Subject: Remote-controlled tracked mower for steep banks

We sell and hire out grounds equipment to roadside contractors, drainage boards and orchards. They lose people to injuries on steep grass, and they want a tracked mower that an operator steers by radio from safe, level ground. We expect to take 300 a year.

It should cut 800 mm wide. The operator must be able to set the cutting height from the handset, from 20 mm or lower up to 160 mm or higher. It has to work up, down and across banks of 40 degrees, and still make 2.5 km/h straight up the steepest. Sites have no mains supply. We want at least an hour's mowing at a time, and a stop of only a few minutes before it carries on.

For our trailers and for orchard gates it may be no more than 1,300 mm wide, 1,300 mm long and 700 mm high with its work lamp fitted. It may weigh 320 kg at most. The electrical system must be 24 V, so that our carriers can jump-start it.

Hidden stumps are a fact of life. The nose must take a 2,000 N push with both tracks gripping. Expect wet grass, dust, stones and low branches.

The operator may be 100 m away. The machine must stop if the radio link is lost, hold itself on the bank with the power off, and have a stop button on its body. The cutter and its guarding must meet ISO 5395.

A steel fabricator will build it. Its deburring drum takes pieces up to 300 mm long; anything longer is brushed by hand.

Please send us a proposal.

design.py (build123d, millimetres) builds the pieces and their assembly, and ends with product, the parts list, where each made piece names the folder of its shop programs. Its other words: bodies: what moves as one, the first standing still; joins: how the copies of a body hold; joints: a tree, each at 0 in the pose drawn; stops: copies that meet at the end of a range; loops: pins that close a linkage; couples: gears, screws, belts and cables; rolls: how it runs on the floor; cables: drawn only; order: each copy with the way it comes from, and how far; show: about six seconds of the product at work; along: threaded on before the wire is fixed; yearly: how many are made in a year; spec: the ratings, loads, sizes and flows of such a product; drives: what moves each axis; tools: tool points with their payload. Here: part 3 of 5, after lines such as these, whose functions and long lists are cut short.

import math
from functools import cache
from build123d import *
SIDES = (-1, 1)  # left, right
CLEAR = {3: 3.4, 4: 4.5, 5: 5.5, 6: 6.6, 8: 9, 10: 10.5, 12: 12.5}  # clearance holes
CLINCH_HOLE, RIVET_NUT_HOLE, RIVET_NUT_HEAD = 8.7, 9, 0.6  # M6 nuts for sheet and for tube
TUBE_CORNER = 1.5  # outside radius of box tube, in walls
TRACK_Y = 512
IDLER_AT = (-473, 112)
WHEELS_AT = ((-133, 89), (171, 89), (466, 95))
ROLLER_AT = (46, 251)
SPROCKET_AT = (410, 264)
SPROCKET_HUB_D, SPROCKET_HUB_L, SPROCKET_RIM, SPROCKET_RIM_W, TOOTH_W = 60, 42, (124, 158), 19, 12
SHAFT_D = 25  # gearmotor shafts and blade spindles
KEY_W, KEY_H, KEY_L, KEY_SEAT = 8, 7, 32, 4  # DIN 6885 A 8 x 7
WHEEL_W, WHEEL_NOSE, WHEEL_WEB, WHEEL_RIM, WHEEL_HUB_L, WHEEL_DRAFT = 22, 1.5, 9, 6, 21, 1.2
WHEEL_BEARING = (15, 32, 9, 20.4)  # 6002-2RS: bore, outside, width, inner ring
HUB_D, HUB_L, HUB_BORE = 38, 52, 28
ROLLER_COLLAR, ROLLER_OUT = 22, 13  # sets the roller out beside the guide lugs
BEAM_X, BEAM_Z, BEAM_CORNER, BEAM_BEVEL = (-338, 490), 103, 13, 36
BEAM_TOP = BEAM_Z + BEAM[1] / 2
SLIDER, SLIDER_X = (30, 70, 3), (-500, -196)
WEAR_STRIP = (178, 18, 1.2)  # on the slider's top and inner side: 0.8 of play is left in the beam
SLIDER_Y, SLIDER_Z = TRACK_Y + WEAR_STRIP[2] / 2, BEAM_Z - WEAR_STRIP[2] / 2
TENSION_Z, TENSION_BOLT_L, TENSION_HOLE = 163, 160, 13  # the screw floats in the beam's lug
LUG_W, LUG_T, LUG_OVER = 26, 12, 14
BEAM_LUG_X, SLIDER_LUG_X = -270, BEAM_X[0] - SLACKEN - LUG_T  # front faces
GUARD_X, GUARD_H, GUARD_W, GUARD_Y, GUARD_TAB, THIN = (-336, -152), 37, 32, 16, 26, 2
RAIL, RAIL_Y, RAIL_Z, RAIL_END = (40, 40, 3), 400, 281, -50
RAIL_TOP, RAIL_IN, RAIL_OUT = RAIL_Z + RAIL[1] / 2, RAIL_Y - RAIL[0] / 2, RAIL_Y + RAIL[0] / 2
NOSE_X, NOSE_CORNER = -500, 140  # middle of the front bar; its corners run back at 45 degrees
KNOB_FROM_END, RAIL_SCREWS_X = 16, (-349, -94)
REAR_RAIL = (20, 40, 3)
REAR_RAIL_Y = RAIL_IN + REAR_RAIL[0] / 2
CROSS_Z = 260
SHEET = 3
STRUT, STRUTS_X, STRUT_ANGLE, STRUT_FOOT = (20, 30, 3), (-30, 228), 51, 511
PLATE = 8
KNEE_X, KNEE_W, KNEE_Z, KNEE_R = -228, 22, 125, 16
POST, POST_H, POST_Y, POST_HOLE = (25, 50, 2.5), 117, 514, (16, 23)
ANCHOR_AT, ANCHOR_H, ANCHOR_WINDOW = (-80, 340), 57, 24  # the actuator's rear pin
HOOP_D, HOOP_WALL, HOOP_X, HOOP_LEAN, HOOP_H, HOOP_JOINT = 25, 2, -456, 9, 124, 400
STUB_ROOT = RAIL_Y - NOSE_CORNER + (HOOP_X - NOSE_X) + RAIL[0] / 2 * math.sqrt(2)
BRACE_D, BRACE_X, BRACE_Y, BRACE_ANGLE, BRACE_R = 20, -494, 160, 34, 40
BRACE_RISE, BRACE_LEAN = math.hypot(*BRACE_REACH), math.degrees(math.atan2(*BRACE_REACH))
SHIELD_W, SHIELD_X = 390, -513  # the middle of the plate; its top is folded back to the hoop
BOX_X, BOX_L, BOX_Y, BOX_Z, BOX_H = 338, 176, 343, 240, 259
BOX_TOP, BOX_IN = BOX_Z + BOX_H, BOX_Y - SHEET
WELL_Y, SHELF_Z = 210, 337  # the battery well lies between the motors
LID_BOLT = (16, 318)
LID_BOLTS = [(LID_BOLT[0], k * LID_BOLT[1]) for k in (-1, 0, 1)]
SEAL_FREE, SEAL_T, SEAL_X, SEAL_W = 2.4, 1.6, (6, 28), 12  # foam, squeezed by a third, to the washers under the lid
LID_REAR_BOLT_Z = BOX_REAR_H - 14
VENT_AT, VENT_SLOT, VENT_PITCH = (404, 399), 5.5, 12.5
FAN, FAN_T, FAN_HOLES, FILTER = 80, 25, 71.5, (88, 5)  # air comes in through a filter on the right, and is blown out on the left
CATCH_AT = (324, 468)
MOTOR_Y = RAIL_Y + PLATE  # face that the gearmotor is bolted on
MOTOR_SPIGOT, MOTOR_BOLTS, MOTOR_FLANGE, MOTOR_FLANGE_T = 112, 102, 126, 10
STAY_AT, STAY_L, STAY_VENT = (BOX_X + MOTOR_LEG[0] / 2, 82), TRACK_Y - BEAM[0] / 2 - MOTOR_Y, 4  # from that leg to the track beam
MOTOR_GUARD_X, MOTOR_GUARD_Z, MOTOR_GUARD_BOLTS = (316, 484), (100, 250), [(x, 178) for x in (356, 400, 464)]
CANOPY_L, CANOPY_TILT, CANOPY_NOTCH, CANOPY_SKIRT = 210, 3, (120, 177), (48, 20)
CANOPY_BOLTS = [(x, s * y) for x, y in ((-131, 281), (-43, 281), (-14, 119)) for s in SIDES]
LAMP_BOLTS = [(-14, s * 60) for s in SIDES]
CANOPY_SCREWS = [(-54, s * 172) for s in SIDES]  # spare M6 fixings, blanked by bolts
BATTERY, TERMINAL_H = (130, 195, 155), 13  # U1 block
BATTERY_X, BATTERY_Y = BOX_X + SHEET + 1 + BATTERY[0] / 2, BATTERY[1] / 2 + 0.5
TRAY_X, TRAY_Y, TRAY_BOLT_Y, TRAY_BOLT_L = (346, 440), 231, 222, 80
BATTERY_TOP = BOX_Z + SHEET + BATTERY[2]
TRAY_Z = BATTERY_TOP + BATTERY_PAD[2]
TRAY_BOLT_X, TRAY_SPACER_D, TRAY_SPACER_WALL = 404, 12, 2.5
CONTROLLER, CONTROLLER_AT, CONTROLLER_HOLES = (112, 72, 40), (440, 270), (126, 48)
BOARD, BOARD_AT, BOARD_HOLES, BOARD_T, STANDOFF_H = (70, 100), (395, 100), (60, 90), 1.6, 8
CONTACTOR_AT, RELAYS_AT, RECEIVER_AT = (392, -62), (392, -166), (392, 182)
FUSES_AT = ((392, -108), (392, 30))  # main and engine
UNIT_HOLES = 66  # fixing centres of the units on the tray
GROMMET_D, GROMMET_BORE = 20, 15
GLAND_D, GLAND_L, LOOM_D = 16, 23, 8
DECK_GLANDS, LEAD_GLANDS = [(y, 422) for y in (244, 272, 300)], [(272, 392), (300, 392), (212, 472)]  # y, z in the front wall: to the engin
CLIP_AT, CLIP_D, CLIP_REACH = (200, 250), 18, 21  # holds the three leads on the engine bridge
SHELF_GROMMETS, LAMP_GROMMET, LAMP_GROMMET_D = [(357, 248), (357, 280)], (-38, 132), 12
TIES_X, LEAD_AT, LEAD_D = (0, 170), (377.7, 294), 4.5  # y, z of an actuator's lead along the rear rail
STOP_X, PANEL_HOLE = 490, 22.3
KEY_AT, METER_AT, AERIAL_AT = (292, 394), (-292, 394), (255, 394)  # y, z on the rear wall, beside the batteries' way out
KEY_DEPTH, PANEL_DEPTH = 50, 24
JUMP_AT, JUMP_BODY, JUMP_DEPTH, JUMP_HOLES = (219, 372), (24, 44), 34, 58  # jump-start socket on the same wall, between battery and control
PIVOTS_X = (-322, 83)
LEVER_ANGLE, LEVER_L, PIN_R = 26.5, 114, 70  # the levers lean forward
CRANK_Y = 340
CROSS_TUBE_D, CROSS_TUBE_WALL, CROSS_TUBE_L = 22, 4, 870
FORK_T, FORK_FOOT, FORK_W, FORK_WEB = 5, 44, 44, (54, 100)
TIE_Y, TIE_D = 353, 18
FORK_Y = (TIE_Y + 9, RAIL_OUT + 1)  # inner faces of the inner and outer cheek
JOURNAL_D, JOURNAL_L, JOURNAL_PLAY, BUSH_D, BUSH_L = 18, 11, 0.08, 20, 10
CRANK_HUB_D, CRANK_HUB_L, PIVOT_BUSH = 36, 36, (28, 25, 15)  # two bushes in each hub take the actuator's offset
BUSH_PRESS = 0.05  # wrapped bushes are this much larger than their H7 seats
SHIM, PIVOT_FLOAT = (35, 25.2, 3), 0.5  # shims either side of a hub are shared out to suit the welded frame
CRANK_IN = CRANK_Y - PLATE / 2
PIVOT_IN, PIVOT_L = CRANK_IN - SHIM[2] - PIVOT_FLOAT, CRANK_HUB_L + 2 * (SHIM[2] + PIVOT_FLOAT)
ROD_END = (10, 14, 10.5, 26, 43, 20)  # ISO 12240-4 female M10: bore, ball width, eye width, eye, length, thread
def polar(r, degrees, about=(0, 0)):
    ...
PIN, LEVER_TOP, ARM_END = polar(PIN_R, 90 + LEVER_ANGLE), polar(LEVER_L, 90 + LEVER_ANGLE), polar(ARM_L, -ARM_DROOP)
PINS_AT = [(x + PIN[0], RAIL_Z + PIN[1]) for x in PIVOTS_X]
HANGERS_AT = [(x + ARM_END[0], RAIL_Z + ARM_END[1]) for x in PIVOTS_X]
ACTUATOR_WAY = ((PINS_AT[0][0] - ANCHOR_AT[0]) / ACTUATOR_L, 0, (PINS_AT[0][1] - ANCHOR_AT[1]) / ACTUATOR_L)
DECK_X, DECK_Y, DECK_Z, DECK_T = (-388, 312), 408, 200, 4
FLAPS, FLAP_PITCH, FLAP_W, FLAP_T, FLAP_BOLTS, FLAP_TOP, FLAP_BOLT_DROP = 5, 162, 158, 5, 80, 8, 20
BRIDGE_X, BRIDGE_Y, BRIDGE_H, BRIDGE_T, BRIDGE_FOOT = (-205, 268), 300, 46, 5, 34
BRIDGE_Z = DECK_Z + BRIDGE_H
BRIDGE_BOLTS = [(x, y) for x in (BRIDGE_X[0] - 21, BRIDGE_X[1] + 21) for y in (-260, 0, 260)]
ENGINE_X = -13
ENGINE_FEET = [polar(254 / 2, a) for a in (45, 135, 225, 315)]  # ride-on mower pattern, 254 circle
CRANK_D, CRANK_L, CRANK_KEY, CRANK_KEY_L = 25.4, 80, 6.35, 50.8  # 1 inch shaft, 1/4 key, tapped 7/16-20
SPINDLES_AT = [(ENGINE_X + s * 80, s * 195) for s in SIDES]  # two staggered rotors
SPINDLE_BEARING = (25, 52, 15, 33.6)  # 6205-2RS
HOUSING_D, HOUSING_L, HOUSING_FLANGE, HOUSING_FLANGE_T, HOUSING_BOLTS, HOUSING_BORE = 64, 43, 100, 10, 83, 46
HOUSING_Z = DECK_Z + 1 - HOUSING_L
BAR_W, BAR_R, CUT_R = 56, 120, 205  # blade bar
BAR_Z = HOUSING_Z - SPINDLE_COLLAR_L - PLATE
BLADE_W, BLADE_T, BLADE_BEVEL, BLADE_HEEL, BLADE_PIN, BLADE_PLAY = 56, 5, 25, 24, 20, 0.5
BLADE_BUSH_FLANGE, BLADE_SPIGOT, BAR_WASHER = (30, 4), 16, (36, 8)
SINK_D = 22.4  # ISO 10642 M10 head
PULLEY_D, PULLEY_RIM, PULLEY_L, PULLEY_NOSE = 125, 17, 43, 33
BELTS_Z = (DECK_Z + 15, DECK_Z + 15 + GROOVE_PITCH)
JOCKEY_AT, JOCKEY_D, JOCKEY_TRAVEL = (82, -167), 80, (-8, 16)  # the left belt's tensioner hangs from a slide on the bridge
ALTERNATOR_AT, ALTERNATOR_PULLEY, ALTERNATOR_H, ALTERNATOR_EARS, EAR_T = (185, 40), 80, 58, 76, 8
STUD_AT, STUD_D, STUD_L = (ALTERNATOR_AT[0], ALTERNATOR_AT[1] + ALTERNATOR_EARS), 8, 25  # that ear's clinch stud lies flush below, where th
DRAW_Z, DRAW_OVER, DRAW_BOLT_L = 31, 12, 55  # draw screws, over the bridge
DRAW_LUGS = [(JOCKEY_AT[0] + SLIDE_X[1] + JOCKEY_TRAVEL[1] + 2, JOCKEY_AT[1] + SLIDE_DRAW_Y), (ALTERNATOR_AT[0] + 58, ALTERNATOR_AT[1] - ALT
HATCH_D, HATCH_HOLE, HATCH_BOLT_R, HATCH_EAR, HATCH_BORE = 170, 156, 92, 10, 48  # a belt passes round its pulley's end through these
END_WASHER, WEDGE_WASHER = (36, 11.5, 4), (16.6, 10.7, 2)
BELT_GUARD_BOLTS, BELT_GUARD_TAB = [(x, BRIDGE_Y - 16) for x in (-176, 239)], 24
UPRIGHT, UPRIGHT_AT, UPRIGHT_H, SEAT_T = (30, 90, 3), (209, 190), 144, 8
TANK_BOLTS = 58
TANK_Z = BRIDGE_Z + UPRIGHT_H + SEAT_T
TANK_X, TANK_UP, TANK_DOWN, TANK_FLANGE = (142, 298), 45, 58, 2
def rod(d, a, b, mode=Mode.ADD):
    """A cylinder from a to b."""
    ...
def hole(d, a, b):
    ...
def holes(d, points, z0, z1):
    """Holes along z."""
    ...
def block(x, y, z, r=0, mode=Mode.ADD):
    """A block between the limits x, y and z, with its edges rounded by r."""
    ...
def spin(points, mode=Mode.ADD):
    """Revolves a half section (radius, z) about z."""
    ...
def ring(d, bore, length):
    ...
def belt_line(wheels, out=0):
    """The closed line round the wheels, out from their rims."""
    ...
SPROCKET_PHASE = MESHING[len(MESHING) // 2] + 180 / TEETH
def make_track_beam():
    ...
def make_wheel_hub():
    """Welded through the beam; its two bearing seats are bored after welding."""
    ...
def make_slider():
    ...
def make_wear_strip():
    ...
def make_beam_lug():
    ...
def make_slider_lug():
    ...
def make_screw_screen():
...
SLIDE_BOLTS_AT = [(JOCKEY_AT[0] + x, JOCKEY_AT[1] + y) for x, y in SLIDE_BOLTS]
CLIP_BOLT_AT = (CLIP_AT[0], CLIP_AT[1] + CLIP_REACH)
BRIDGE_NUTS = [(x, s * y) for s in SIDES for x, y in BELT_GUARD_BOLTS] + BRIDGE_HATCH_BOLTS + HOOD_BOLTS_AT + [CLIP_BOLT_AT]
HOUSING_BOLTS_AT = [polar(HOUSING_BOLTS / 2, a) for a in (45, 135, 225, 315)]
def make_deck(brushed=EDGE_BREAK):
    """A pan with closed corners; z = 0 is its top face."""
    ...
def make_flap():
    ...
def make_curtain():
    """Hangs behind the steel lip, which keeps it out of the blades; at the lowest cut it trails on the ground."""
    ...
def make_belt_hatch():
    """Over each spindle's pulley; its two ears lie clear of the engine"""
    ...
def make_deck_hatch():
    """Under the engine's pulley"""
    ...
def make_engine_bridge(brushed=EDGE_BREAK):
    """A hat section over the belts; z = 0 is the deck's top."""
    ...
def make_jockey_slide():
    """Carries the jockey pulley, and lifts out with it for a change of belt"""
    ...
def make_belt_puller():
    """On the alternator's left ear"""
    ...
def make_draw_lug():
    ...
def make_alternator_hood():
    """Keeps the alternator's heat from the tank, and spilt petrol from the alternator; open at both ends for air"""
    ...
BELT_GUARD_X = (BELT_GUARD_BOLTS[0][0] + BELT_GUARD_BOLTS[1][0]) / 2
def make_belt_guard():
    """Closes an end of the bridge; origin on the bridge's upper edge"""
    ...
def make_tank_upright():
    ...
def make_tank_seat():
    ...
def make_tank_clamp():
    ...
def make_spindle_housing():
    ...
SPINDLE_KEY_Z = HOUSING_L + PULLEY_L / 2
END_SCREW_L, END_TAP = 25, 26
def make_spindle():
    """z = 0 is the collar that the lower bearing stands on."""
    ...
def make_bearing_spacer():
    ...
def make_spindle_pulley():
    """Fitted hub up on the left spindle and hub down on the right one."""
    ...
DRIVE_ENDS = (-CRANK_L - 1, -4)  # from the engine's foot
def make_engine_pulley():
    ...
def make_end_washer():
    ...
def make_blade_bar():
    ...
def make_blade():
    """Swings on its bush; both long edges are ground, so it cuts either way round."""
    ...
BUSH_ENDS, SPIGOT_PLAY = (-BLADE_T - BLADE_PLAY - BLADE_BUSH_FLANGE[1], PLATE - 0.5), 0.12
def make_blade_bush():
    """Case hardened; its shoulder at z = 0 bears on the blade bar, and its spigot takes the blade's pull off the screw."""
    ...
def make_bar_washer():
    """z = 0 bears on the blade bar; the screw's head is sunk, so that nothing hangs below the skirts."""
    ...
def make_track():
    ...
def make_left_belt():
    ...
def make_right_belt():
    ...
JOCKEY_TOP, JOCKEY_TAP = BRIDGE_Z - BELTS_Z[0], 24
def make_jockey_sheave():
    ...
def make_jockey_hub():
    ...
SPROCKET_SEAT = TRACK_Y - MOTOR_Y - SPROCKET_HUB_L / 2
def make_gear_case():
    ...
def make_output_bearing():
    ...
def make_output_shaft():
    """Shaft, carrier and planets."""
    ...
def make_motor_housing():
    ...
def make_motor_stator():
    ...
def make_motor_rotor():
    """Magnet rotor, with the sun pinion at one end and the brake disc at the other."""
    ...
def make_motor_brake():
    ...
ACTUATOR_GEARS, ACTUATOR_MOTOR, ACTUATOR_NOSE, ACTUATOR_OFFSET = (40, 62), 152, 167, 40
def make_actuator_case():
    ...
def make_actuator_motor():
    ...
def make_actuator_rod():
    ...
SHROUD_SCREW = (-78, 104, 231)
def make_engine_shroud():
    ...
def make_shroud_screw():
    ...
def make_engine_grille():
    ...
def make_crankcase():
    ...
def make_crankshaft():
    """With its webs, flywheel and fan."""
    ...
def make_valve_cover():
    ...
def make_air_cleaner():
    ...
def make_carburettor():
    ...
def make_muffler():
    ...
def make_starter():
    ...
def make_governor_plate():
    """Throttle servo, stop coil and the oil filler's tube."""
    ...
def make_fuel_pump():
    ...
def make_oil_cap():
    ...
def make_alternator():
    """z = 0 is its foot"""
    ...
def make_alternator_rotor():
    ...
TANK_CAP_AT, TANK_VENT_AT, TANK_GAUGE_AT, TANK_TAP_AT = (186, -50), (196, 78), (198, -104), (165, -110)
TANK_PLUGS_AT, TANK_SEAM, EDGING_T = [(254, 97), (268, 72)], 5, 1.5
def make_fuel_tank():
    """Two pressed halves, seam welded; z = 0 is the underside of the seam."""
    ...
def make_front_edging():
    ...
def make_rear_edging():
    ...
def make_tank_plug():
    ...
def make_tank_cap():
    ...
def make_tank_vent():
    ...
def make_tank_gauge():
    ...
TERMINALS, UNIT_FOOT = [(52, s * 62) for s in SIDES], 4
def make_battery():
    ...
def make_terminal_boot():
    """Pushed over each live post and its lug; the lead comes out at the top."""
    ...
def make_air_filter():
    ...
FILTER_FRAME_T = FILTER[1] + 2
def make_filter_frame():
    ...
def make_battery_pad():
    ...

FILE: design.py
def make_controller():
    l, w, h = CONTROLLER
    with BuildPart() as part:
        block((-l / 2, l / 2), (-w / 2, w / 2), (0, h - 8))
        block((-CONTROLLER_HOLES[0] / 2 - 6, CONTROLLER_HOLES[0] / 2 + 6), (-w / 2, w / 2), (0, 3))
        for y in range(-32, 33, 8):
            block((-l / 2, l / 2), (y - 1, y + 1), (h - 8, h))
        holes(CLEAR[3], CONTROLLER_SCREWS, 0, 3)
    return part.part


def tray_unit(w, h):
    """A body on a foot with two screw holes."""
    block((-UNIT_HOLES / 2 - 6, UNIT_HOLES / 2 + 6), (-7, 7), (0, UNIT_FOOT))
    block((6 - UNIT_HOLES / 2, UNIT_HOLES / 2 - 6), (-w / 2, w / 2), (0, h))
    holes(CLEAR[4], [(k * UNIT_HOLES / 2, 0) for k in SIDES], 0, UNIT_FOOT)


def make_contactor():
    with BuildPart() as part:
        tray_unit(42, 8)
        rod(42, (0, 0, 8), (0, 0, 46))
        for s in SIDES:
            rod(8, (0, s * 12, 46), (0, s * 12, 56))
    return part.part


def make_main_fuse():
    with BuildPart() as part:
        tray_unit(26, 20)
        for k in SIDES:
            rod(8, (k * 18, 0, 20), (k * 18, 0, 30))
    return part.part


def make_relay_block():
    with BuildPart() as part:
        tray_unit(70, 14)
        for x in (-14, 14):
            for y in (-23, 0, 23):
                block((x - 12, x + 12), (y - 9, y + 9), (14, 40), 1)
    return part.part


def make_receiver():
    with BuildPart() as part:
        tray_unit(30, 15)
    return part.part


def make_fan():
    with BuildPart() as part:
        with BuildSketch():
            RectangleRounded(FAN, FAN, 4)
            Circle(FAN / 2 - 2, mode=Mode.SUBTRACT)
            Circle(16)
            with PolarLocations(27, 7):
                Rectangle(25, 3)
        extrude(amount=FAN_T)
        holes(CLEAR[4], square_pattern(FAN_HOLES), 0, FAN_T)
    return part.part


FAN_GUARD_T = 2


def make_fan_guard():
    with BuildPart() as part:
        with BuildSketch():
            for r in range(38, 7, -6):
                Circle(r + 0.8)
                Circle(r - 0.8, mode=Mode.SUBTRACT)
            for turn in (45, -45):
                Rectangle(FAN_HOLES * math.sqrt(2), 3, rotation=turn)
            with Locations(*square_pattern(FAN_HOLES)):
                Circle(4)
        extrude(amount=FAN_GUARD_T)
        holes(4.3, square_pattern(FAN_HOLES), 0, FAN_GUARD_T)
    return part.part


def panel_body(collar, rise, deep):
    """A unit for a 22 mm panel hole; z = 0 is the panel's front."""
    spin([(0, rise), (collar / 2, rise, 1), (collar / 2, 0), (11, 0), (11, -14), (10, -14), (10, -deep), (0, -deep)])


def make_stop_body():
    with BuildPart() as part:
        panel_body(38, 6, 38)
        rod(20, (0, 0, 6), (0, 0, 10))
    return part.part


def make_stop_head():
    with BuildPart() as part:
        spin([(0, 10), (7, 10), (7, 14), (15, 14, 1), (15, 21, 4), (0, 22)])
    return part.part


def make_key_switch():
    with BuildPart() as part:
        panel_body(29, 8, KEY_DEPTH)
        block((-1.2, 1.2), (-10, 10), (8, 26))
    return part.part


def make_charge_meter():
    with BuildPart() as part:
        panel_body(30, 7, PANEL_DEPTH)
    return part.part


def make_aerial():
    with BuildPart() as part:
        panel_body(30, 22, PANEL_DEPTH)
    return part.part


def make_jump_socket():
    """Drawn with its lid shut; z = 0 is the wall's outside, and x points up"""
    w, h = (c / 2 for c in JUMP_BODY)
    with BuildPart() as part:
        block((-h, h), (-w, w), (-JUMP_DEPTH, 26))
        block((-JUMP_HOLES / 2 - 6, JUMP_HOLES / 2 + 6), (-w - 4, w + 4), (0, UNIT_FOOT))
        block((-h - 1.5, h + 1.5), (-w - 1.5, w + 1.5), (23, 28), 1)  # lid
        holes(CLEAR[4], [(s * JUMP_HOLES / 2, 0) for s in SIDES], 0, UNIT_FOOT)
    return part.part


def make_cable_tie():
    """Round a rear rail, whose axis is z, and the lead on its -x side."""
    (w, h, wall), t = REAR_RAIL, 1.3
    corner = TUBE_CORNER * wall
    u, v = w / 2 - corner, h / 2 - corner
    bundle = [(u, -v, corner), (u, v, corner), (-u, v, corner), (LEAD_AT[0] - REAR_RAIL_Y, LEAD_AT[1] - RAIL_Z, LEAD_D / 2), (-u, -v, corner)]
    with BuildPart() as part:
        extrude(Face(belt_line(bundle, t), [belt_line(bundle)]), 4.8 / 2, both=True)
        block((-4, 4), (-h / 2 - 5.6, -h / 2), (-4, 4))
    return part.part


def make_spindle_cap():
    """Over a spindle's turning screw; z = 0 is the top of the hatch."""
    r = HATCH_BORE / 2
    with BuildPart() as part:
        spin([(0, 13), (r, 13, 4), (r, 2), (r + 2.5, 2, 0.8), (r + 2.5, 0), (r, 0), (r, -THIN), (r + 0.8, -THIN), (r - 0.5, -THIN - 3), (r - 2, -THIN - 3), (r - 2, 11, 2), (0, 11)])
    return part.part


def make_ring_nut():
    return ring(29, 22, 6)


def make_grommet(d, bore, t):
    """z = 0 and -t are the faces of the sheet."""
    with BuildPart() as part:
        r, lip = d / 2, d / 2 + 2.5
        spin([(bore / 2, 2), (lip, 2, 0.8), (lip, 0), (r, 0), (r, -t), (r + 0.8, -t), (r - 0.5, -t - 3), (bore / 2, -t - 3)])
    return part.part


def make_gland(lead):
    """Drawn tightened on its lead; z = 0 is the wall's outside."""
    with BuildPart() as part:
        add([hexagon(19, 0, 5.5), hexagon(19, 6.5, 15)])
        spin([(0, -9), (GLAND_D / 2, -9), (GLAND_D / 2, 14), (9, 14), (9, GLAND_L, 4), (0, GLAND_L)])
        holes(lead + 0.2, [(0, 0)], -9, GLAND_L)
    return part.part


def make_gland_nut():
    with BuildPart() as part:
        add(hexagon(22, 0, 5))
        holes(GLAND_D, [(0, 0)], 0, 5)
    return part.part


def make_cable_clip():
    """A lined band round three leads, which run along x; z = 0 is its foot."""
    r, w = CLIP_D / 2 + 3, 7.5
    with BuildPart() as part:
        rod(2 * r, (-w, 0, r), (w, 0, r))
        block((-w, w), (0, CLIP_REACH + 8), (0, THIN))
        hole(CLIP_D, (-w, 0, r), (w, 0, r))
        holes(CLEAR[6], [(0, CLIP_REACH)], 0, THIN)
    return part.part


def make_standoff():
    with BuildPart() as part:
        with BuildSketch():
            RegularPolygon(5.5 / 2, 6, major_radius=False)
        extrude(amount=STANDOFF_H)
        rod(3, (0, 0, 0), (0, 0, -4))
        holes(3, [(0, 0)], 2, STANDOFF_H)
    return part.part


# Bought: bearings and fasteners

HEX = {6: (10, 4, 5.2, 7), 8: (13, 5.3, 6.8, 9.2), 10: (16, 6.4, 8.4, 11.4), 11.1: (16, 7, 0, 0), 12: (18, 7.5, 10.8, 14.4)}  # flats, head, nut, lock nut
WASHERS = {6: (12, 6.4, 1.6), 10: (20, 10.5, 2), 12: (24, 13, 2.5)}
FLANGE_NUTS = {10: (15, 21.8, 13.5), 12: (18, 26, 16)}  # flats, flange, height
LARGE_WASHERS = {10: (30, 10.5, 2.5), 12: (37, 13, 3)}


def hexagon(flats, z0, z1):
    r, corner = flats / 2, flats / math.sqrt(3)
    with BuildPart() as part:
        with BuildSketch(Plane.XY.offset(z0)):
            RegularPolygon(r, 6, major_radius=False)
        extrude(amount=z1 - z0)
        spin([(0, z0), (corner + 0.1, z0), (corner + 0.1, z1 - 0.06 * flats), (r - 0.1, z1), (0, z1)], Mode.INTERSECT)
    return part.part


def shank(d, length):
    spin([(0, 0), (d / 2, 0), (d / 2, 0.1 * d - length), (0.4 * d, -length), (0, -length)])


def make_hex_bolt(d, length):
    with BuildPart() as part:
        add(hexagon(HEX[d][0], 0, HEX[d][1]))
        shank(d, length)
    return part.part


def make_flange_bolt(length):
    with BuildPart() as part:
        add(hexagon(10, 1, 6.6))
        spin([(0, 0), (7.1, 0), (7.1, 1.1), (4.8, 2), (0, 2)])
        shank(6, length)
    return part.part


def make_carriage_bolt():
    with BuildPart() as part:
        spin([(0, 0), (10, 0), (10, 0.6), (5, 4.5, 6), (0, 4.5)])
        block((-4, 4), (-4, 4), (-5, 0))
        shank(8, 30)
    return part.part


def make_clinch_stud():
    """z = 0 is the sheet's far face, into which its head is pressed"""
    with BuildPart() as part:
        spin([(0, 0), (STUD_D / 2, 0), (STUD_D / 2, STUD_L - 0.6), (STUD_D / 2 - 0.6, STUD_L), (0, STUD_L)])
    return part.part


def make_clinch_nut():
    with BuildPart() as part:
        spin([(3, -0.9), (CLINCH_HOLE / 2, -0.9), (CLINCH_HOLE / 2, 0), (5.5, 0), (5.5, 4), (3, 4)])
    return part.part


def make_rivet_nut():
    """Drawn before its neck is folded behind the wall"""
    with BuildPart() as part:
        spin([(3.6, RIVET_NUT_HEAD), (4.95, RIVET_NUT_HEAD), (4.95, 0), (RIVET_NUT_HOLE / 2, 0), (RIVET_NUT_HOLE / 2, -13.5), (4.1, -13.9), (3, -13.9), (3, -7.4), (3.6, -7.4)])
    return part.part


def make_cap_screw(d, length):
    head, key = {3: (5.5, 2.5), 4: (7, 3), 6: (10, 5), 10: (16, 8), 12: (18, 10)}[d]
    with BuildPart() as part:
        spin([(0, 0), (head / 2, 0), (head / 2, 0.9 * d), (head / 2 - 0.1 * d, d), (0, d)])
        shank(d, length)
        with BuildSketch(Plane.XY.offset(0.45 * d)):
            RegularPolygon(key / 2, 6, major_radius=False)
        extrude(amount=d, mode=Mode.SUBTRACT)
    return part.part


def make_sunk_screw(length):
    """M10; z = 0 is the top of its head."""
    with BuildPart() as part:
        spin([(0, 0), (SINK_D / 2, 0), (5, 5 - SINK_D / 2), (5, 1 - length), (4, -length), (0, -length)])
        with BuildSketch():
            RegularPolygon(3, 6, major_radius=False)
        extrude(amount=-4.4, mode=Mode.SUBTRACT)
    return part.part


def make_lock_nut(d):
    flats, _, nut, whole = HEX[d]
    with BuildPart() as part:
        add(hexagon(flats, 0, nut))
        spin([(0, nut), (0.47 * flats, nut), (0.4 * flats, whole), (0, whole)])
        holes(d, [(0, 0)], 0, whole)
    return part.part


def make_thin_nut(d):
    with BuildPart() as part:
        add(hexagon(HEX[d][0], 0, d / 2))
        holes(d, [(0, 0)], 0, d / 2)
    return part.part


def make_flange_nut(d):
    flats, flange, height = FLANGE_NUTS[d]
    with BuildPart() as part:
        add(hexagon(flats, 2, d))
        spin([(0, 0), (flange / 2, 0), (flange / 2, 1.8), (flats / 2 - 0.5, 3.5), (flats / 2 - 0.5, height, 2), (0, height)])
        holes(d, [(0, 0)], 0, height)
    return part.part


def make_washer(d):
    return ring(*WASHERS[d])


def make_large_washer(d):
    return ring(*LARGE_WASHERS[d])


def make_knob():
    with BuildPart() as part:
        spin([(0, 0), (12, 0), (12, 2), (8, 2), (8, 6), (11, 7), (11, 17, 2), (0, 17)])
        shank(6, 16)
    return part.part


def make_inner_ring(size):
    return ring(size[3], size[0], size[2])


def make_outer_ring(size):
    return ring(size[1], size[3] + 0.1, size[2])


def make_bush():
    return ring(BUSH_D + BUSH_PRESS, JOURNAL_D, BUSH_L)


def make_pivot_bush():
    d, bore, length = PIVOT_BUSH
    return ring(d + BUSH_PRESS, bore, length)


def make_shim():
    return ring(*SHIM)


def make_key(w, h, length):
    """It stands on x = 0 and lies along z."""
    with BuildPart() as part:
        with BuildSketch(Plane.YZ):
            SlotOverall(length, w, rotation=90)
        extrude(amount=h)
    return part.part


def make_rod_end():
    """The ball's bore runs along y, the shank points to -z."""
    bore, _, width, eye, length, thread = ROD_END
    with BuildPart() as part:
        rod(eye, (0, -width / 2, 0), (0, width / 2, 0))
        fillet(part.edges().filter_by(GeomType.CIRCLE), 1.5)
        rod(15, (0, 0, -length), (0, 0, -11))
        add(hexagon(17, -length, 6.5 - length))
        holes(bore, [(0, 0)], -length, thread - length)
        Sphere(9.55, mode=Mode.SUBTRACT)
    return part.part

def make_rod_end_ball():
    with BuildPart() as part:
        Sphere(9.52)
        Box(20, ROD_END[1], 20, mode=Mode.INTERSECT)
        hole(ROD_END[0], (0, -10, 0), (0, 10, 0))
    return part.part


def make_tube_plug():
    with BuildPart() as part:
        r, ribs = CROSS_TUBE_D / 2, CROSS_TUBE_D / 2 - CROSS_TUBE_WALL + 0.04
        spin([(0, -12), (ribs, -12), (ribs, 0), (r, 0), (r, 3, 1), (2, 3), (2, 1), (0, 1)])
    return part.part


# Places. Copy 1 is on the left (-y), copy 2 on the right.

def facing(at, z, x=None):
    return Plane(origin=at, z_dir=z, x_dir=x).location


def upright(x, y, z, turn=0):
    """For a plate drawn as seen from the left: its z points to -y."""
    return Location((x, y, z), (90, 0, turn))


def outward(s, x, y, z):
    """On side s, y from the middle, with z pointing out."""
    return facing((x, s * y, z), (0, s, 0), (1, 0, 0))


def inward(s, x, y, z):
    return facing((x, s * y, z), (0, -s, 0), (1, 0, 0))


def up(z):
    return Location((0, 0, z))


DOWN = Location((0, 0, 0), (180, 0, 0))
STATIONS = [upright(x, s * TRACK_Y, z) for s in SIDES for x, z in (IDLER_AT, *WHEELS_AT)]
ENDS = [at * turn for at in STATIONS for turn in (Location(), DOWN)]  # toward -y, then toward +y
IDLER_ENDS, ROAD_ENDS = ([at for k, at in enumerate(ENDS) if (k % 8 < 2) == idler] for idler in (True, False))
STRUT_WAY = polar(1, STRUT_ANGLE)
STRUTS = [facing((x, s * STRUT_FOOT, BEAM_TOP), (-s, 0, 0), (0, -s * STRUT_WAY[0], STRUT_WAY[1])) for s in SIDES for x in STRUTS_X]
HOOP_AT = Location((HOOP_X, 0, RAIL_Z), (0, -HOOP_LEAN, 0))
BOX = Location((BOX_X, 0, BOX_Z))
CANOPY = Location((BOX_X, 0, BOX_TOP), (0, -CANOPY_TILT, 0))
MOTORS = [outward(s, SPROCKET_AT[0], MOTOR_Y, SPROCKET_AT[1]) for s in SIDES]
SHAFTS = [at * Rot(0, 0, -s * SPROCKET_PHASE) for s, at in zip(SIDES, MOTORS)]
ROLLER_Y = POST_Y + POST[0] / 2
KNEE_RIBS = [facing((KNEE_X + k * (KNEE_W + PLATE) / 2, s * (RAIL_OUT - PLATE), 0), (s, 0, 0), (0, s, 0)) for s in SIDES for k in SIDES]
STRIP_X = SLIDER_X[1] - 2 - WEAR_STRIP[0] / 2
WEAR_STRIPS = [at for s in SIDES for at in (Location((STRIP_X, s * SLIDER_Y, SLIDER_Z + SLIDER[1] / 2)), inward(s, STRIP_X, SLIDER_Y - SLIDER[0] / 2, SLIDER_Z))]
ROLLERS = [outward(s, ROLLER_AT[0], ROLLER_Y, ROLLER_AT[1]) for s in SIDES]
TENSIONERS = [facing((BEAM_LUG_X + LUG_T, s * TRACK_Y, TENSION_Z), (1, 0, 0), (0, 1, 0)) for s in SIDES]
ACTUATORS = [facing((ANCHOR_AT[0], s * RAIL_Y, ANCHOR_AT[1]), ACTUATOR_WAY, (ACTUATOR_WAY[2], 0, -ACTUATOR_WAY[0])) for s in SIDES]
PIVOTS = [(s, x, RAIL_Z) for x in PIVOTS_X for s in SIDES]
HANGERS = [(s, *at) for at in HANGERS_AT for s in SIDES]
PINS = [(s, *at) for at in PINS_AT for s in SIDES]
JOURNAL_IN, JOURNAL_OUT, BALL = CRANK_Y - JOURNAL_L / 2, CRANK_Y + JOURNAL_L / 2, ROD_END[1] / 2
WASHER_12 = WASHERS[12][2]
HANGER_OUT = JOURNAL_IN - WASHER_12  # the washer between hanger and journal is chosen to suit the welded deck
FORK_WEBS = [upright(PIVOTS_X[0], s * (sum(FORK_Y) + FORK_T) / 2, RAIL_Z, LEVER_ANGLE) * facing((-FORK_W / 2, sum(FORK_WEB) / 2, 0), (-1, 0, 0), (0, 0, 1)) for s in SIDES]
PIVOT_OUT = [RAIL_OUT] * 2 + [RAIL_Y] * 2
ROD_ENDS = [facing((x, s * TIE_Y, z), (-1 if k < 2 else 1, 0, 0), (0, 0, 1)) for k, (s, x, z) in enumerate(PINS)]
TUBE_AT = (PIVOTS_X[0] + LEVER_TOP[0], RAIL_Z + LEVER_TOP[1])
DECK = up(DECK_Z)
ENGINE = Location((ENGINE_X, 0, BRIDGE_Z))
SPINDLES = [Location((*at, HOUSING_Z), (0, 0, turn)) for at, turn in zip(SPINDLES_AT, (0, 90))]
BLADES = [at * Rot(0, 0, turn) * Location((BAR_R, 0, BAR_Z - HOUSING_Z)) for at in SPINDLES for turn in (0, 180)]
JOCKEY = Location((*JOCKEY_AT, BELTS_Z[0]))
BARS = [at * up(BAR_Z - HOUSING_Z) for at in SPINDLES]
DRAWS = [facing((*at, BRIDGE_Z + DRAW_Z), (1, 0, 0), (0, 1, 0)) for at in DRAW_LUGS]
ALTERNATOR = Location((*ALTERNATOR_AT, BRIDGE_Z))
TANK = up(TANK_Z)
TANK_SCREWS = [Location((UPRIGHT_AT[0] + k * TANK_BOLTS / 2, s * UPRIGHT_AT[1], TANK_Z + TANK_FLANGE + THIN)) for s in SIDES for k in SIDES]
FLAP_X, FLAP_Z = DECK_X[0] - FLAP_T, DECK_Z - FLAP_BOLT_DROP
FLAP_SCREWS = [facing((FLAP_X, y, FLAP_Z), (-1, 0, 0)) for y in FLAP_BOLTS_Y] + [facing((DECK_X[1] + FLAP_T, y, FLAP_Z), (1, 0, 0)) for y in REAR_BOLTS_Y]
HATCHES = [Location((*at, BRIDGE_Z), (0, 0, 90 + 90 * s)) for s, at in zip(SIDES, SPINDLES_AT)]
UNDER_HATCH = Location((ENGINE_X, 0, DECK_Z - DECK_T - THIN))
EARS = [ALTERNATOR * Location((0, s * ALTERNATOR_EARS, 0)) for s in SIDES]
BELT_GUARDS = [Location((BELT_GUARD_X, s * BRIDGE_Y, BRIDGE_Z), (0, 0, 90 - 90 * s)) for s in SIDES]
TRAY_TOP = TRAY_Z + BRIDGE_T
STANDOFFS = [Location((BOARD_AT[0] + x, BOARD_AT[1] + y, TRAY_TOP)) for x, y in BOARD_SCREWS]
LID = BOX * up(SEAL_T)
STOP = LID * lid_spot(STOP_X)
LID_SEATS = [Location((BOX_X + x, y, BOX_TOP)) for x, y in LID_BOLTS]
GLANDS = [facing((BOX_X, *at), (-1, 0, 0), (0, 0, 1)) for at in DECK_GLANDS + LEAD_GLANDS]
POSTS = [(BATTERY_X + x, s * BATTERY_Y + y, BATTERY_TOP + TERMINAL_H) for s in SIDES for x, y in TERMINALS]  # 24 V, both ends of the link, 0 V
KEY, METER, AERIAL, JUMP = (facing((BOX_X + BOX_L, *at), (1, 0, 0), (0, 0, 1)) for at in (KEY_AT, METER_AT, AERIAL_AT, JUMP_AT))
FAN_AT, FILTER_AT = (inward(s, VENT_AT[0], BOX_IN, VENT_AT[1]) for s in SIDES)
CORNERS = [facing((NOSE_X, s * (RAIL_Y - NOSE_CORNER), RAIL_Z), (0, 0, s), (1, s, 0)) for s in SIDES]
COVER_BOLTS = {
    "deck hatch": [UNDER_HATCH * Location(at) * DOWN for at in DECK_HATCH_BOLTS],
    "bridge hatch": [Location((*at, BRIDGE_Z + THIN)) for at in BRIDGE_HATCH_BOLTS],
    "hood": [Location((*at, BRIDGE_Z + THIN)) for at in HOOD_BOLTS_AT],
    "clip": [Location((*CLIP_BOLT_AT, BRIDGE_Z + THIN))],
    "motor guard": [outward(s, x, MOTOR_Y + SHEET, z) for s in SIDES for x, z in MOTOR_GUARD_BOLTS],
    "guard": [Location((x, s * y, BRIDGE_Z + THIN)) for s in SIDES for x, y in BELT_GUARD_BOLTS],
    "lid": [at * up(SEAL_T + THIN) for at in LID_SEATS],
    "lip": [facing((BOX_X + BOX_L + THIN, s * LID_BOLT[1], BOX_Z + LID_REAR_BOLT_Z), (1, 0, 0)) for s in SIDES],
    "tab": [facing((BOX_X - SHEET, s * CATCH_AT[0], CATCH_AT[1]), (-1, 0, 0)) for s in SIDES],
    "canopy": [CANOPY * Location((*at, THIN)) for at in CANOPY_BOLTS + CANOPY_SCREWS],
    "lamp": [CANOPY * Location((*at, THIN + 3)) for at in LAMP_BOLTS]}
CLINCH_NUTS = {
    "Box front-1": [at * up(-SHEET) * DOWN for at in LID_SEATS] + [at * up(-2 * SHEET) * DOWN for at in COVER_BOLTS["tab"]],
    "Box tub-1": [at * up(-THIN - SHEET) * DOWN for at in COVER_BOLTS["lip"]],
    **{shelf: [Location((TRAY_BOLT_X, s * TRAY_BOLT_Y, SHELF_Z - SHEET)) * DOWN] for s, shelf in zip(SIDES, ("Left shelf-1", "Right shelf-1"))},
    "Engine bridge-1": [Location((*at, BRIDGE_Z - BRIDGE_T)) * DOWN for at in BRIDGE_NUTS],
    "Deck-1": [UNDER_HATCH * Location((*at, THIN + DECK_T)) for at in DECK_HATCH_BOLTS],
    "Canopy-1": [CANOPY * Location(at) * DOWN for at in CANOPY_SCREWS]}
RIVET_NUTS = ([outward(s, x, RAIL_OUT, RAIL_Z) for s in SIDES for x in RAIL_SCREWS_X]
              + [at * facing((NOSE_CORNER * math.sqrt(2) - KNOB_FROM_END, RAIL[0] / 2, 0), (0, 1, 0)) for at in CORNERS])
END_WASHERS = [at * up(SPROCKET_SEAT + SPROCKET_HUB_L) for at in SHAFTS] + [at * up(HOUSING_L + PULLEY_L) for at in SPINDLES]
CRANK_WASHER = ENGINE * up(DRIVE_ENDS[0]) * DOWN

if __name__ == "__main__":
    def each(places, piece):
        return [at * piece for at in places]

    assembly = Compound(children=[
        *each([Location((0, s * TRACK_Y, BEAM_Z)) for s in SIDES], make_track_beam()),  # Track beam
        *each(STATIONS, make_wheel_hub()),  # Wheel hub
        *each(STRUTS, make_strut()),  # Strut
        *each([Location((KNEE_X, s * (RAIL_OUT - PLATE / 2), KNEE_Z), (0, 0, 90 - 90 * s)) for s in SIDES], make_knee()),  # Knee
        *each(KNEE_RIBS, make_knee_rib()),  # Knee rib
        *each([facing((ROLLER_AT[0], s * POST_Y, BEAM_TOP), (-s, 0, 0), (0, 0, 1)) for s in SIDES], make_roller_post()),  # Roller post
        *each([at * up(-LUG_T) for at in TENSIONERS], make_beam_lug()),  # Beam lug
        *each([Location((sum(GUARD_X) / 2, s * (TRACK_Y + GUARD_Y), BEAM_TOP), (0, 0, 90 + 90 * s)) for s in SIDES], make_tensioner_guard()),  # Tensioner guard
        *each([Location((0, s * RAIL_Y, RAIL_Z), (90 - 90 * s, 0, 0)) for s in SIDES], make_rail()),  # Rail
        *each([Location((0, s * REAR_RAIL_Y, RAIL_Z)) for s in SIDES], make_rear_rail()),  # Rear rail
        *each([outward(s, x, RAIL_IN, z) for s, x, z in PIVOTS[:2]], make_front_boss()),  # Front boss
        *each([outward(s, x, RAIL_IN, z) for s, x, z in PIVOTS[2:]], make_rear_boss()),  # Rear boss
        *each([facing((RAIL_END, s * RAIL_Y, RAIL_Z), (1, 0, 0)) for s in SIDES] + [Location((ANCHOR_AT[0], s * RAIL_Y, RAIL_TOP + ANCHOR_H)) for s in SIDES], make_tube_cap()),  # Tube cap
        *each([facing((ANCHOR_AT[0], s * RAIL_Y, RAIL_TOP), (-1, 0, 0), (0, 0, 1)) for s in SIDES], make_actuator_post()),  # Actuator post
        *each(CORNERS, make_corner_bar()),  # Corner bar
        Location((NOSE_X, 0, RAIL_Z), (0, 0, 90)) * make_front_bar(),  # Front bar-1
        *each([facing((HOOP_X, s * STUB_ROOT, RAIL_Z), (0, 0, -s), (0, s, 0)) for s in SIDES], make_bumper_stub()),  # Bumper stub
        HOOP_AT * make_bumper_hoop(),  # Bumper hoop-1
        Location((BRACE_X, 0, RAIL_TOP + BRACE_D / 2), (0, BRACE_LEAN, 0)) * make_bumper_brace(),  # Bumper brace-1
        Location((SHIELD_X, 0, RAIL_TOP)) * make_bumper_plate(),  # Bumper plate-1
        Location((BOX_X - REAR_RAIL[0] / 2, 0, CROSS_Z), (0, 0, 90)) * make_cross_member(),  # Cross member-1
        BOX * make_box_front(),  # Box front-1
        BOX * make_box_tub(),  # Box tub-1
        Location((BATTERY_X, 0, BOX_Z + SHEET)) * make_battery_fence(),  # Battery fence-1
        BOX * make_left_shelf(),  # Left shelf-1
        BOX * make_right_shelf(),  # Right shelf-1
        *each([upright(BOX_X, y, BOX_Z) for y in (-BOX_IN, BOX_Y)], make_box_side()),  # Box side
        *each([upright(SPROCKET_AT[0], y, SPROCKET_AT[1]) for y in (-RAIL_Y, MOTOR_Y)], make_motor_plate()),  # Motor plate
        *each([facing((STAY_AT[0], s * MOTOR_Y, STAY_AT[1]), (s, 0, 0), (0, s, 0)) for s in SIDES], make_motor_stay()),  # Motor stay
        CANOPY * make_canopy_bearer(),  # Canopy bearer-1

        *each([Location((0, s * SLIDER_Y, SLIDER_Z)) for s in SIDES], make_slider()),  # Slider
        *each(WEAR_STRIPS, make_wear_strip()),  # Wear strip
        *each([facing((SLIDER_LUG_X, s * TRACK_Y, TENSION_Z), (1, 0, 0), (0, 1, 0)) for s in SIDES], make_slider_lug()),  # Slider lug
        *each([upright(SLIDER_LUG_X + LUG_T, y, 0) for y in (THIN - TRACK_Y - LUG_W / 2, TRACK_Y + LUG_W / 2)], make_screw_screen()),  # Screw screen
        *each(TENSIONERS, make_hex_bolt(12, TENSION_BOLT_L)),  # Tension bolt
        *each([at * up(-LUG_T - 0.2 - 6 * k) * DOWN for at in TENSIONERS for k in (0, 1)], make_thin_nut(12)),  # Thrust nut
        *each([facing((SLIDER_LUG_X, s * TRACK_Y, TENSION_Z), (-1, 0, 0), (0, 1, 0)) for s in SIDES], make_thin_nut(12)),  # Tension nut
        *each(STATIONS, make_axle()),  # Axle
        *each([at * up(HUB_L / 2 - WHEEL_BEARING[2]) for at in ENDS], make_inner_ring(WHEEL_BEARING)),  # Wheel bearing inner
        *each([at * up(HUB_L / 2 - WHEEL_BEARING[2]) for at in ENDS], make_outer_ring(WHEEL_BEARING)),  # Wheel bearing outer
        *each([at * up(HUB_L / 2) for at in IDLER_ENDS], make_idler_wheel()),  # Idler wheel
        *each([at * up(HUB_L / 2) for at in ROAD_ENDS], make_road_wheel()),  # Road wheel
        *each([at * up(HUB_L / 2 + WHEEL_HUB_L) for at in ENDS], make_flange_nut(12)),  # Axle nut
        *each(ROLLERS, make_roller_sleeve()),  # Roller sleeve
        *each([at * up((ROLLER_OUT + ROLLER_END) / 2) for at in ROLLERS], make_carrier_roller()),  # Carrier roller
        *each([at * up(ROLLER_END) for at in ROLLERS], make_large_washer(10)),  # Roller washer
        *each([at * up(ROLLER_END + LARGE_WASHERS[10][2]) for at in ROLLERS], make_cap_screw(10, 100)),  # Roller bolt
        *each(MOTORS, make_gear_case()),  # Gear case
        *each(MOTORS, make_motor_housing()),  # Motor housing
        *each(MOTORS, make_motor_stator()),  # Motor stator
        *each(MOTORS, make_motor_rotor()),  # Motor rotor
        *each(MOTORS, make_motor_brake()),  # Motor brake
        *each([at * up(50) for at in MOTORS], make_output_bearing()),  # Output bearing
        *each(SHAFTS, make_output_shaft()),  # Output shaft
        *each([at * Location((*p, MOTOR_FLANGE_T)) for at in MOTORS for p in square_pattern(MOTOR_BOLTS)] + [Location((*at, DECK_Z + BRIDGE_T)) for at in BRIDGE_BOLTS], make_hex_bolt(8, 20)),  # Bolt M8x20
        *each([at * up(SPROCKET_SEAT + SPROCKET_HUB_L / 2) for at in SHAFTS], make_sprocket()),  # Sprocket
        *each([at * Location((SHAFT_D / 2 - KEY_SEAT, 0, z)) for places, z in ((SHAFTS, SPROCKET_SEAT + SPROCKET_HUB_L / 2), (SPINDLES, SPINDLE_KEY_Z)) for at in places], make_key(KEY_W, KEY_H, KEY_L)),  # Key
        *each([upright(0, y, 0) for y in (-MOTOR_Y, MOTOR_Y + SHEET)], make_motor_guard()),  # Motor guard
        *each(END_WASHERS + [CRANK_WASHER], make_end_washer()),  # End washer
        *each([at * up(END_WASHER[2]) for at in END_WASHERS], ring(*WEDGE_WASHER)),  # Wedge washer
        *each([at * up(END_WASHER[2] + WEDGE_WASHER[2]) for at in END_WASHERS[:2]], make_cap_screw(10, END_SCREW_L)),  # Sprocket screw
        *each([upright(0, s * TRACK_Y, 0) for s in SIDES], make_track()),  # Track

        *each([upright(PIVOTS_X[0], s * CRANK_Y, RAIL_Z) for s in SIDES], make_front_crank()),  # Front crank
        *each([upright(PIVOTS_X[1], s * CRANK_Y, RAIL_Z) for s in SIDES], make_rear_crank()),  # Rear crank
        *each([outward(s, x, CRANK_IN + CRANK_HUB_L / 2, z) for s, x, z in PIVOTS], make_crank_hub()),  # Crank hub
        *each([upright(PIVOTS_X[0], s * (FORK_Y[0] + FORK_T / 2), RAIL_Z, LEVER_ANGLE) for s in SIDES], make_inner_cheek()),  # Inner cheek
        *each([upright(PIVOTS_X[0], s * (FORK_Y[1] + FORK_T / 2), RAIL_Z, LEVER_ANGLE) for s in SIDES], make_fork_cheek()),  # Fork cheek
        *each(FORK_WEBS, make_fork_web()),  # Fork web
        upright(TUBE_AT[0], 0, TUBE_AT[1]) * make_cross_tube(),  # Cross tube-1
        *each([outward(s, TUBE_AT[0], CROSS_TUBE_L / 2, TUBE_AT[1]) for s in SIDES], make_tube_plug()),  # Tube plug
        *each([outward(s, x, CRANK_IN + y, z) for s, x, z in PIVOTS for y in (0, CRANK_HUB_L - PIVOT_BUSH[2])], make_pivot_bush()),  # Pivot bush
        *each([outward(s, x, CRANK_IN + y, z) for s, x, z in PIVOTS for y in (-SHIM[2], CRANK_HUB_L)], make_shim()),  # Shim
        *each([outward(s, x, PIVOT_IN, z) for s, x, z in PIVOTS], make_pivot_journal()),  # Pivot journal
        *each([inward(s, x, PIVOT_IN, z) for s, x, z in PIVOTS], make_large_washer(12)),  # Large washer M12
        *each([outward(s, x, CRANK_Y - BUSH_L / 2, z) for s, x, z in HANGERS], make_bush()),  # Bush
        *each([outward(s, x, JOURNAL_IN, z) for s, x, z in HANGERS], make_journal()),  # Journal
        *each([outward(s, x, y, z) for (s, x, z), y in zip(PIVOTS, PIVOT_OUT)] + [outward(s, x, y, z) for y in (HANGER_OUT, JOURNAL_OUT) for s, x, z in HANGERS], make_washer(12)),  # Washer M12
        *each([outward(s, x, RAIL_OUT + WASHER_12, z) for s, x, z in PIVOTS[:2]], make_cap_screw(12, 110)),  # Front pivot bolt
        *each([outward(s, x, RAIL_Y + WASHER_12, z) for s, x, z in PIVOTS[2:]], make_cap_screw(12, 90)),  # Rear pivot bolt
        *each([inward(s, x, HANGER_OUT - PLATE, z) for s, x, z in HANGERS], make_hex_bolt(12, 40)),  # Hanger bolt
        *each([inward(s, x, PIVOT_IN - LARGE_WASHERS[12][2], z) for s, x, z in PIVOTS] + [outward(s, x, JOURNAL_OUT + WASHER_12, z) for s, x, z in HANGERS], make_lock_nut(12)),  # Lock nut M12
        *each(ROD_ENDS, make_rod_end()),  # Rod end
        *each(ROD_ENDS, make_rod_end_ball()),  # Rod end ball
        *each([at * up(-ROD_END[4]) * DOWN for at in ROD_ENDS], make_thin_nut(10)),  # Jam nut
        *each([facing(((PINS_AT[0][0] + PINS_AT[1][0]) / 2, s * TIE_Y, PINS_AT[0][1]), (1, 0, 0)) for s in SIDES], make_tie_rod()),  # Tie rod
        *each([inward(s, x, TIE_Y - BALL, z) for s, x, z in PINS] + [outward(s, x, TIE_Y + BALL, z) for s, x, z in PINS[2:]], make_washer(10)),  # Washer M10
        *each([outward(s, x, PIN_SLEEVE_IN, z) for s, x, z in PINS[:2]], make_pin_sleeve()),  # Pin sleeve
        *each([outward(s, x, PIN_SLEEVE_IN + PIN_SLEEVE_L, z) for s, x, z in PINS[:2]], make_cap_screw(10, 110)),  # Lever pin
        *each([outward(s, x, FORK_Y[0], z) for s, x, z in PINS[2:]], make_hex_bolt(10, 40)),  # Tie bolt
        *each([outward(s, ANCHOR_AT[0], ANCHOR_IN, ANCHOR_AT[1]) for s in SIDES], make_anchor_sleeve()),  # Anchor sleeve
        *each([outward(s, ANCHOR_AT[0], ANCHOR_IN + ANCHOR_SLEEVE_L, ANCHOR_AT[1]) for s in SIDES], make_cap_screw(10, 55)),  # Anchor pin
        *each([inward(s, x, CRANK_IN, z) for s, x, z in PINS] + [inward(s, ANCHOR_AT[0], ANCHOR_IN, ANCHOR_AT[1]) for s in SIDES] + [at * up(-POST[0]) * DOWN for at in ROLLERS], make_lock_nut(10)),  # Lock nut M10
        *each(ACTUATORS, make_actuator_case()),  # Actuator case
        *each([at * Location((ACTUATOR_OFFSET, 0, 0)) for at in ACTUATORS], make_actuator_motor()),  # Actuator motor
        *each(ACTUATORS, make_actuator_rod()),  # Actuator rod

        DECK * make_deck(),  # Deck-1
        *each([upright(x, s * (HANGER_OUT - PLATE / 2), z) for s, x, z in HANGERS], make_hanger()),  # Hanger
        *each([facing((FLAP_X, y, FLAP_Z), (1, 0, 0), (0, 1, 0)) for y in FLAPS_Y], make_flap()),  # Flap
        *each([facing((DECK_X[1], y, FLAP_Z), (1, 0, 0), (0, 1, 0)) for y in CURTAINS_Y], make_curtain()),  # Curtain
        *each(FLAP_SCREWS, make_flange_bolt(20)),  # Flap bolt
        *each([at * up(-FLAP_T - DECK_T) * DOWN for at in FLAP_SCREWS], make_lock_nut(6)),  # Lock nut M6
        *each(HATCHES, make_belt_hatch()),  # Belt hatch
        UNDER_HATCH * make_deck_hatch(),  # Deck hatch-1
        *each([at * up(THIN) for at in HATCHES], make_spindle_cap()),  # Spindle cap
        DECK * make_engine_bridge(),  # Engine bridge-1
        *each(DRAWS, make_draw_lug()),  # Draw lug
        *each([at * up(PLATE) for at in DRAWS], make_hex_bolt(8, DRAW_BOLT_L)),  # Draw bolt
        EARS[0] * up(EAR_T) * make_belt_puller(),  # Belt puller-1
        ALTERNATOR * make_alternator_hood(),  # Alternator hood-1
        Location((*CLIP_AT, BRIDGE_Z)) * make_cable_clip(),  # Cable clip-1
        *each(BELT_GUARDS, make_belt_guard()),  # Belt guard
        *each([facing((UPRIGHT_AT[0], s * UPRIGHT_AT[1], BRIDGE_Z), (-1, 0, 0), (0, 0, 1)) for s in SIDES], make_tank_upright()),  # Tank upright
        *each([Location((UPRIGHT_AT[0], s * UPRIGHT_AT[1], TANK_Z - SEAT_T)) for s in SIDES], make_tank_seat()),  # Tank seat
        *each([Location((*at, HOUSING_Z)) for at in SPINDLES_AT], make_spindle_housing()),  # Spindle housing
        *each([Location((x + u, y + v, DECK_Z)) for x, y in SPINDLES_AT for u, v in HOUSING_BOLTS_AT] + TANK_SCREWS + [Location((*at, BRIDGE_Z + BRIDGE_T)) for at in SLIDE_BOLTS_AT], make_hex_bolt(8, 12)),  # Bolt M8x12
        EARS[0] * up(-BRIDGE_T) * DOWN * make_carriage_bolt(),  # Alternator bolt-1
        EARS[1] * up(-BRIDGE_T) * make_clinch_stud(),  # Alternator stud-1
        *each([Location((*at, DECK_Z - DECK_T)) * DOWN for at in BRIDGE_BOLTS] + [EARS[0] * up(EAR_T + BRIDGE_T), EARS[1] * up(EAR_T)], make_lock_nut(8)),  # Lock nut M8
        *each([Location((UPRIGHT_AT[0], s * UPRIGHT_AT[1], TANK_Z + TANK_FLANGE)) for s in SIDES], make_tank_clamp()),  # Tank clamp
        *each(SPINDLES, make_spindle()),  # Spindle
        *each([at * up(z) for at in SPINDLES for z in (0, HOUSING_L - SPINDLE_BEARING[2])], make_inner_ring(SPINDLE_BEARING)),  # Spindle bearing inner
        *each([at * up(z) for at in SPINDLES for z in (0, HOUSING_L - SPINDLE_BEARING[2])], make_outer_ring(SPINDLE_BEARING)),  # Spindle bearing outer
        *each([at * up(SPINDLE_BEARING[2]) for at in SPINDLES], make_bearing_spacer()),  # Bearing spacer
        *each([SPINDLES[0] * up(HOUSING_L), SPINDLES[1] * up(HOUSING_L + PULLEY_L) * DOWN], make_spindle_pulley()),  # Spindle pulley
        *each([at * up(END_WASHER[2] + WEDGE_WASHER[2]) for at in END_WASHERS[2:]] + [ENGINE * Location((*at, -BRIDGE_T)) * DOWN for at in ENGINE_FEET], make_hex_bolt(10, END_SCREW_L)),  # Bolt M10x25
        *each(BARS, make_blade_bar()),  # Blade bar

        *each(BARS, make_bar_washer()),  # Bar washer
        *each([at * up(-BAR_WASHER[1]) * DOWN for at in BARS], make_sunk_screw(30)),  # Bar screw
        *each([at * up(-BLADE_T - BLADE_PLAY) for at in BLADES], make_blade()),  # Blade
        *each(BLADES, make_blade_bush()),  # Blade bush
        *each([at * up(BUSH_ENDS[0]) * DOWN for at in BLADES], make_sunk_screw(35)),  # Blade bolt
        *each([at * up(PLATE) for at in BLADES], make_flange_nut(10)),  # Blade nut
        JOCKEY * make_jockey_sheave(),  # Jockey sheave-1
        JOCKEY * make_jockey_hub(),  # Jockey hub-1
        JOCKEY * up(JOCKEY_TOP) * make_jockey_slide(),  # Jockey slide-1
        JOCKEY * up(JOCKEY_TOP + BRIDGE_T) * make_hex_bolt(10, END_SCREW_L),  # Jockey bolt-1
        up(BELTS_Z[0]) * make_left_belt(),  # Left belt-1
        up(BELTS_Z[1]) * make_right_belt(),  # Right belt-1
        ENGINE * make_crankcase(),  # Crankcase-1
        ENGINE * make_crankshaft(),  # Crankshaft-1
        ENGINE * make_engine_shroud(),  # Engine shroud-1
        ENGINE * Location(SHROUD_SCREW) * make_shroud_screw(),  # Shroud screw-1
        ENGINE * make_engine_grille(),  # Engine grille-1
        ENGINE * make_valve_cover(),  # Valve cover-1
        ENGINE * make_air_cleaner(),  # Air cleaner-1
        ENGINE * make_carburettor(),  # Carburettor-1
        ENGINE * make_muffler(),  # Muffler-1
        ENGINE * make_starter(),  # Starter-1
        ENGINE * make_governor_plate(),  # Governor plate-1
        ENGINE * make_fuel_pump(),  # Fuel pump-1
        ENGINE * Location((112, -146, 182)) * make_oil_cap(),  # Oil cap-1
        ENGINE * make_engine_pulley(),  # Engine pulley-1
        ENGINE * Location((CRANK_D / 2 - 3.6, 0, -CRANK_L / 2)) * make_key(CRANK_KEY, CRANK_KEY, CRANK_KEY_L),  # Crank key-1
        CRANK_WASHER * up(END_WASHER[2]) * make_hex_bolt(11.1, 25.4),  # Crank bolt-1
        ALTERNATOR * make_alternator(),  # Alternator-1
        ALTERNATOR * make_alternator_rotor(),  # Alternator rotor-1
        TANK * make_fuel_tank(),  # Fuel tank-1
        TANK * Location((*TANK_CAP_AT, TANK_UP + 5)) * make_tank_cap(),  # Tank cap-1
        TANK * Location((*TANK_VENT_AT, TANK_UP)) * make_tank_vent(),  # Tank vent-1
        TANK * Location((*TANK_GAUGE_AT, TANK_UP)) * make_tank_gauge(),  # Tank gauge-1
        *each([TANK * Location((*at, TANK_UP)) for at in TANK_PLUGS_AT], make_tank_plug()),  # Tank plug
        TANK * make_front_edging(),  # Front edging-1
        TANK * make_rear_edging(),  # Rear edging-1

        *each([Location((BATTERY_X, s * BATTERY_Y, BOX_Z + SHEET)) for s in SIDES], make_battery()),  # Battery
        *each([Location(at) * up(-TERMINAL_H) for at in POSTS[:3]], make_terminal_boot()),  # Terminal boot
        up(TRAY_Z) * make_battery_tray(),  # Battery tray-1
        *each([Location((sum(TRAY_X) / 2, s * BATTERY_Y, BATTERY_TOP)) for s in SIDES], make_battery_pad()),  # Battery pad
        *each([Location((TRAY_BOLT_X, s * TRAY_BOLT_Y, SHELF_Z)) for s in SIDES], make_tray_spacer()),  # Tray spacer
        *each([Location((TRAY_BOLT_X, s * TRAY_BOLT_Y, TRAY_TOP)) for s in SIDES], make_cap_screw(6, TRAY_BOLT_L)),  # Tray bolt
        *each([Location((CONTROLLER_AT[0], s * CONTROLLER_AT[1], SHELF_Z)) for s in SIDES], make_controller()),  # Motor controller
        Location((*CONTACTOR_AT, TRAY_TOP)) * make_contactor(),  # Contactor-1
        Location((*FUSES_AT[0], TRAY_TOP)) * make_main_fuse(),  # Main fuse-1
        Location((*FUSES_AT[1], TRAY_TOP)) * make_main_fuse(),  # Engine fuse-1
        Location((*RELAYS_AT, TRAY_TOP)) * make_relay_block(),  # Relay block-1
        Location((*RECEIVER_AT, TRAY_TOP)) * make_receiver(),  # Receiver-1
        *each([Location((*at, TRAY_TOP + UNIT_FOOT)) for at in UNIT_SCREWS] + [JUMP * Location((s * JUMP_HOLES / 2, 0, UNIT_FOOT)) for s in SIDES], make_cap_screw(4, 8)),  # Screw M4x8
        *each(STANDOFFS, make_standoff()),  # Standoff
        Location((*BOARD_AT, TRAY_TOP + STANDOFF_H)) * make_control_board(),  # Control board-1
        *each([at * up(STANDOFF_H + BOARD_T) for at in STANDOFFS] + [Location((CONTROLLER_AT[0] + x, s * CONTROLLER_AT[1] + y, SHELF_Z + 3)) for s in SIDES for x, y in CONTROLLER_SCREWS], make_cap_screw(3, 6)),  # Screw M3x6
        FAN_AT * make_fan(),  # Fan-1
        FAN_AT * up(FAN_T) * make_fan_guard(),  # Fan guard-1
        *each([FAN_AT * Location((*at, FAN_T + FAN_GUARD_T)) for at in square_pattern(FAN_HOLES)], make_cap_screw(3, 30)),  # Fan screw
        FILTER_AT * make_air_filter(),  # Air filter-1
        FILTER_AT * make_filter_frame(),  # Filter frame-1
        *each([FILTER_AT * Location((*at, FILTER_FRAME_T)) for at in square_pattern(FAN_HOLES)], make_cap_screw(3, 10)),  # Filter screw
        *each(GLANDS[:len(DECK_GLANDS)], make_gland(LOOM_D)),  # Loom gland
        *each(GLANDS[len(DECK_GLANDS):], make_gland(LEAD_D)),  # Lead gland
        *each([at * up(-SHEET) * DOWN for at in GLANDS], make_gland_nut()),  # Gland nut
        *each([Location((x, s * y, SHELF_Z)) for s in SIDES for x, y in SHELF_GROMMETS], make_grommet(GROMMET_D, GROMMET_BORE, SHEET)),  # Grommet
        CANOPY * Location((*LAMP_GROMMET, THIN)) * make_grommet(LAMP_GROMMET_D, 8, THIN),  # Lamp grommet-1
        KEY * make_key_switch(),  # Key switch-1
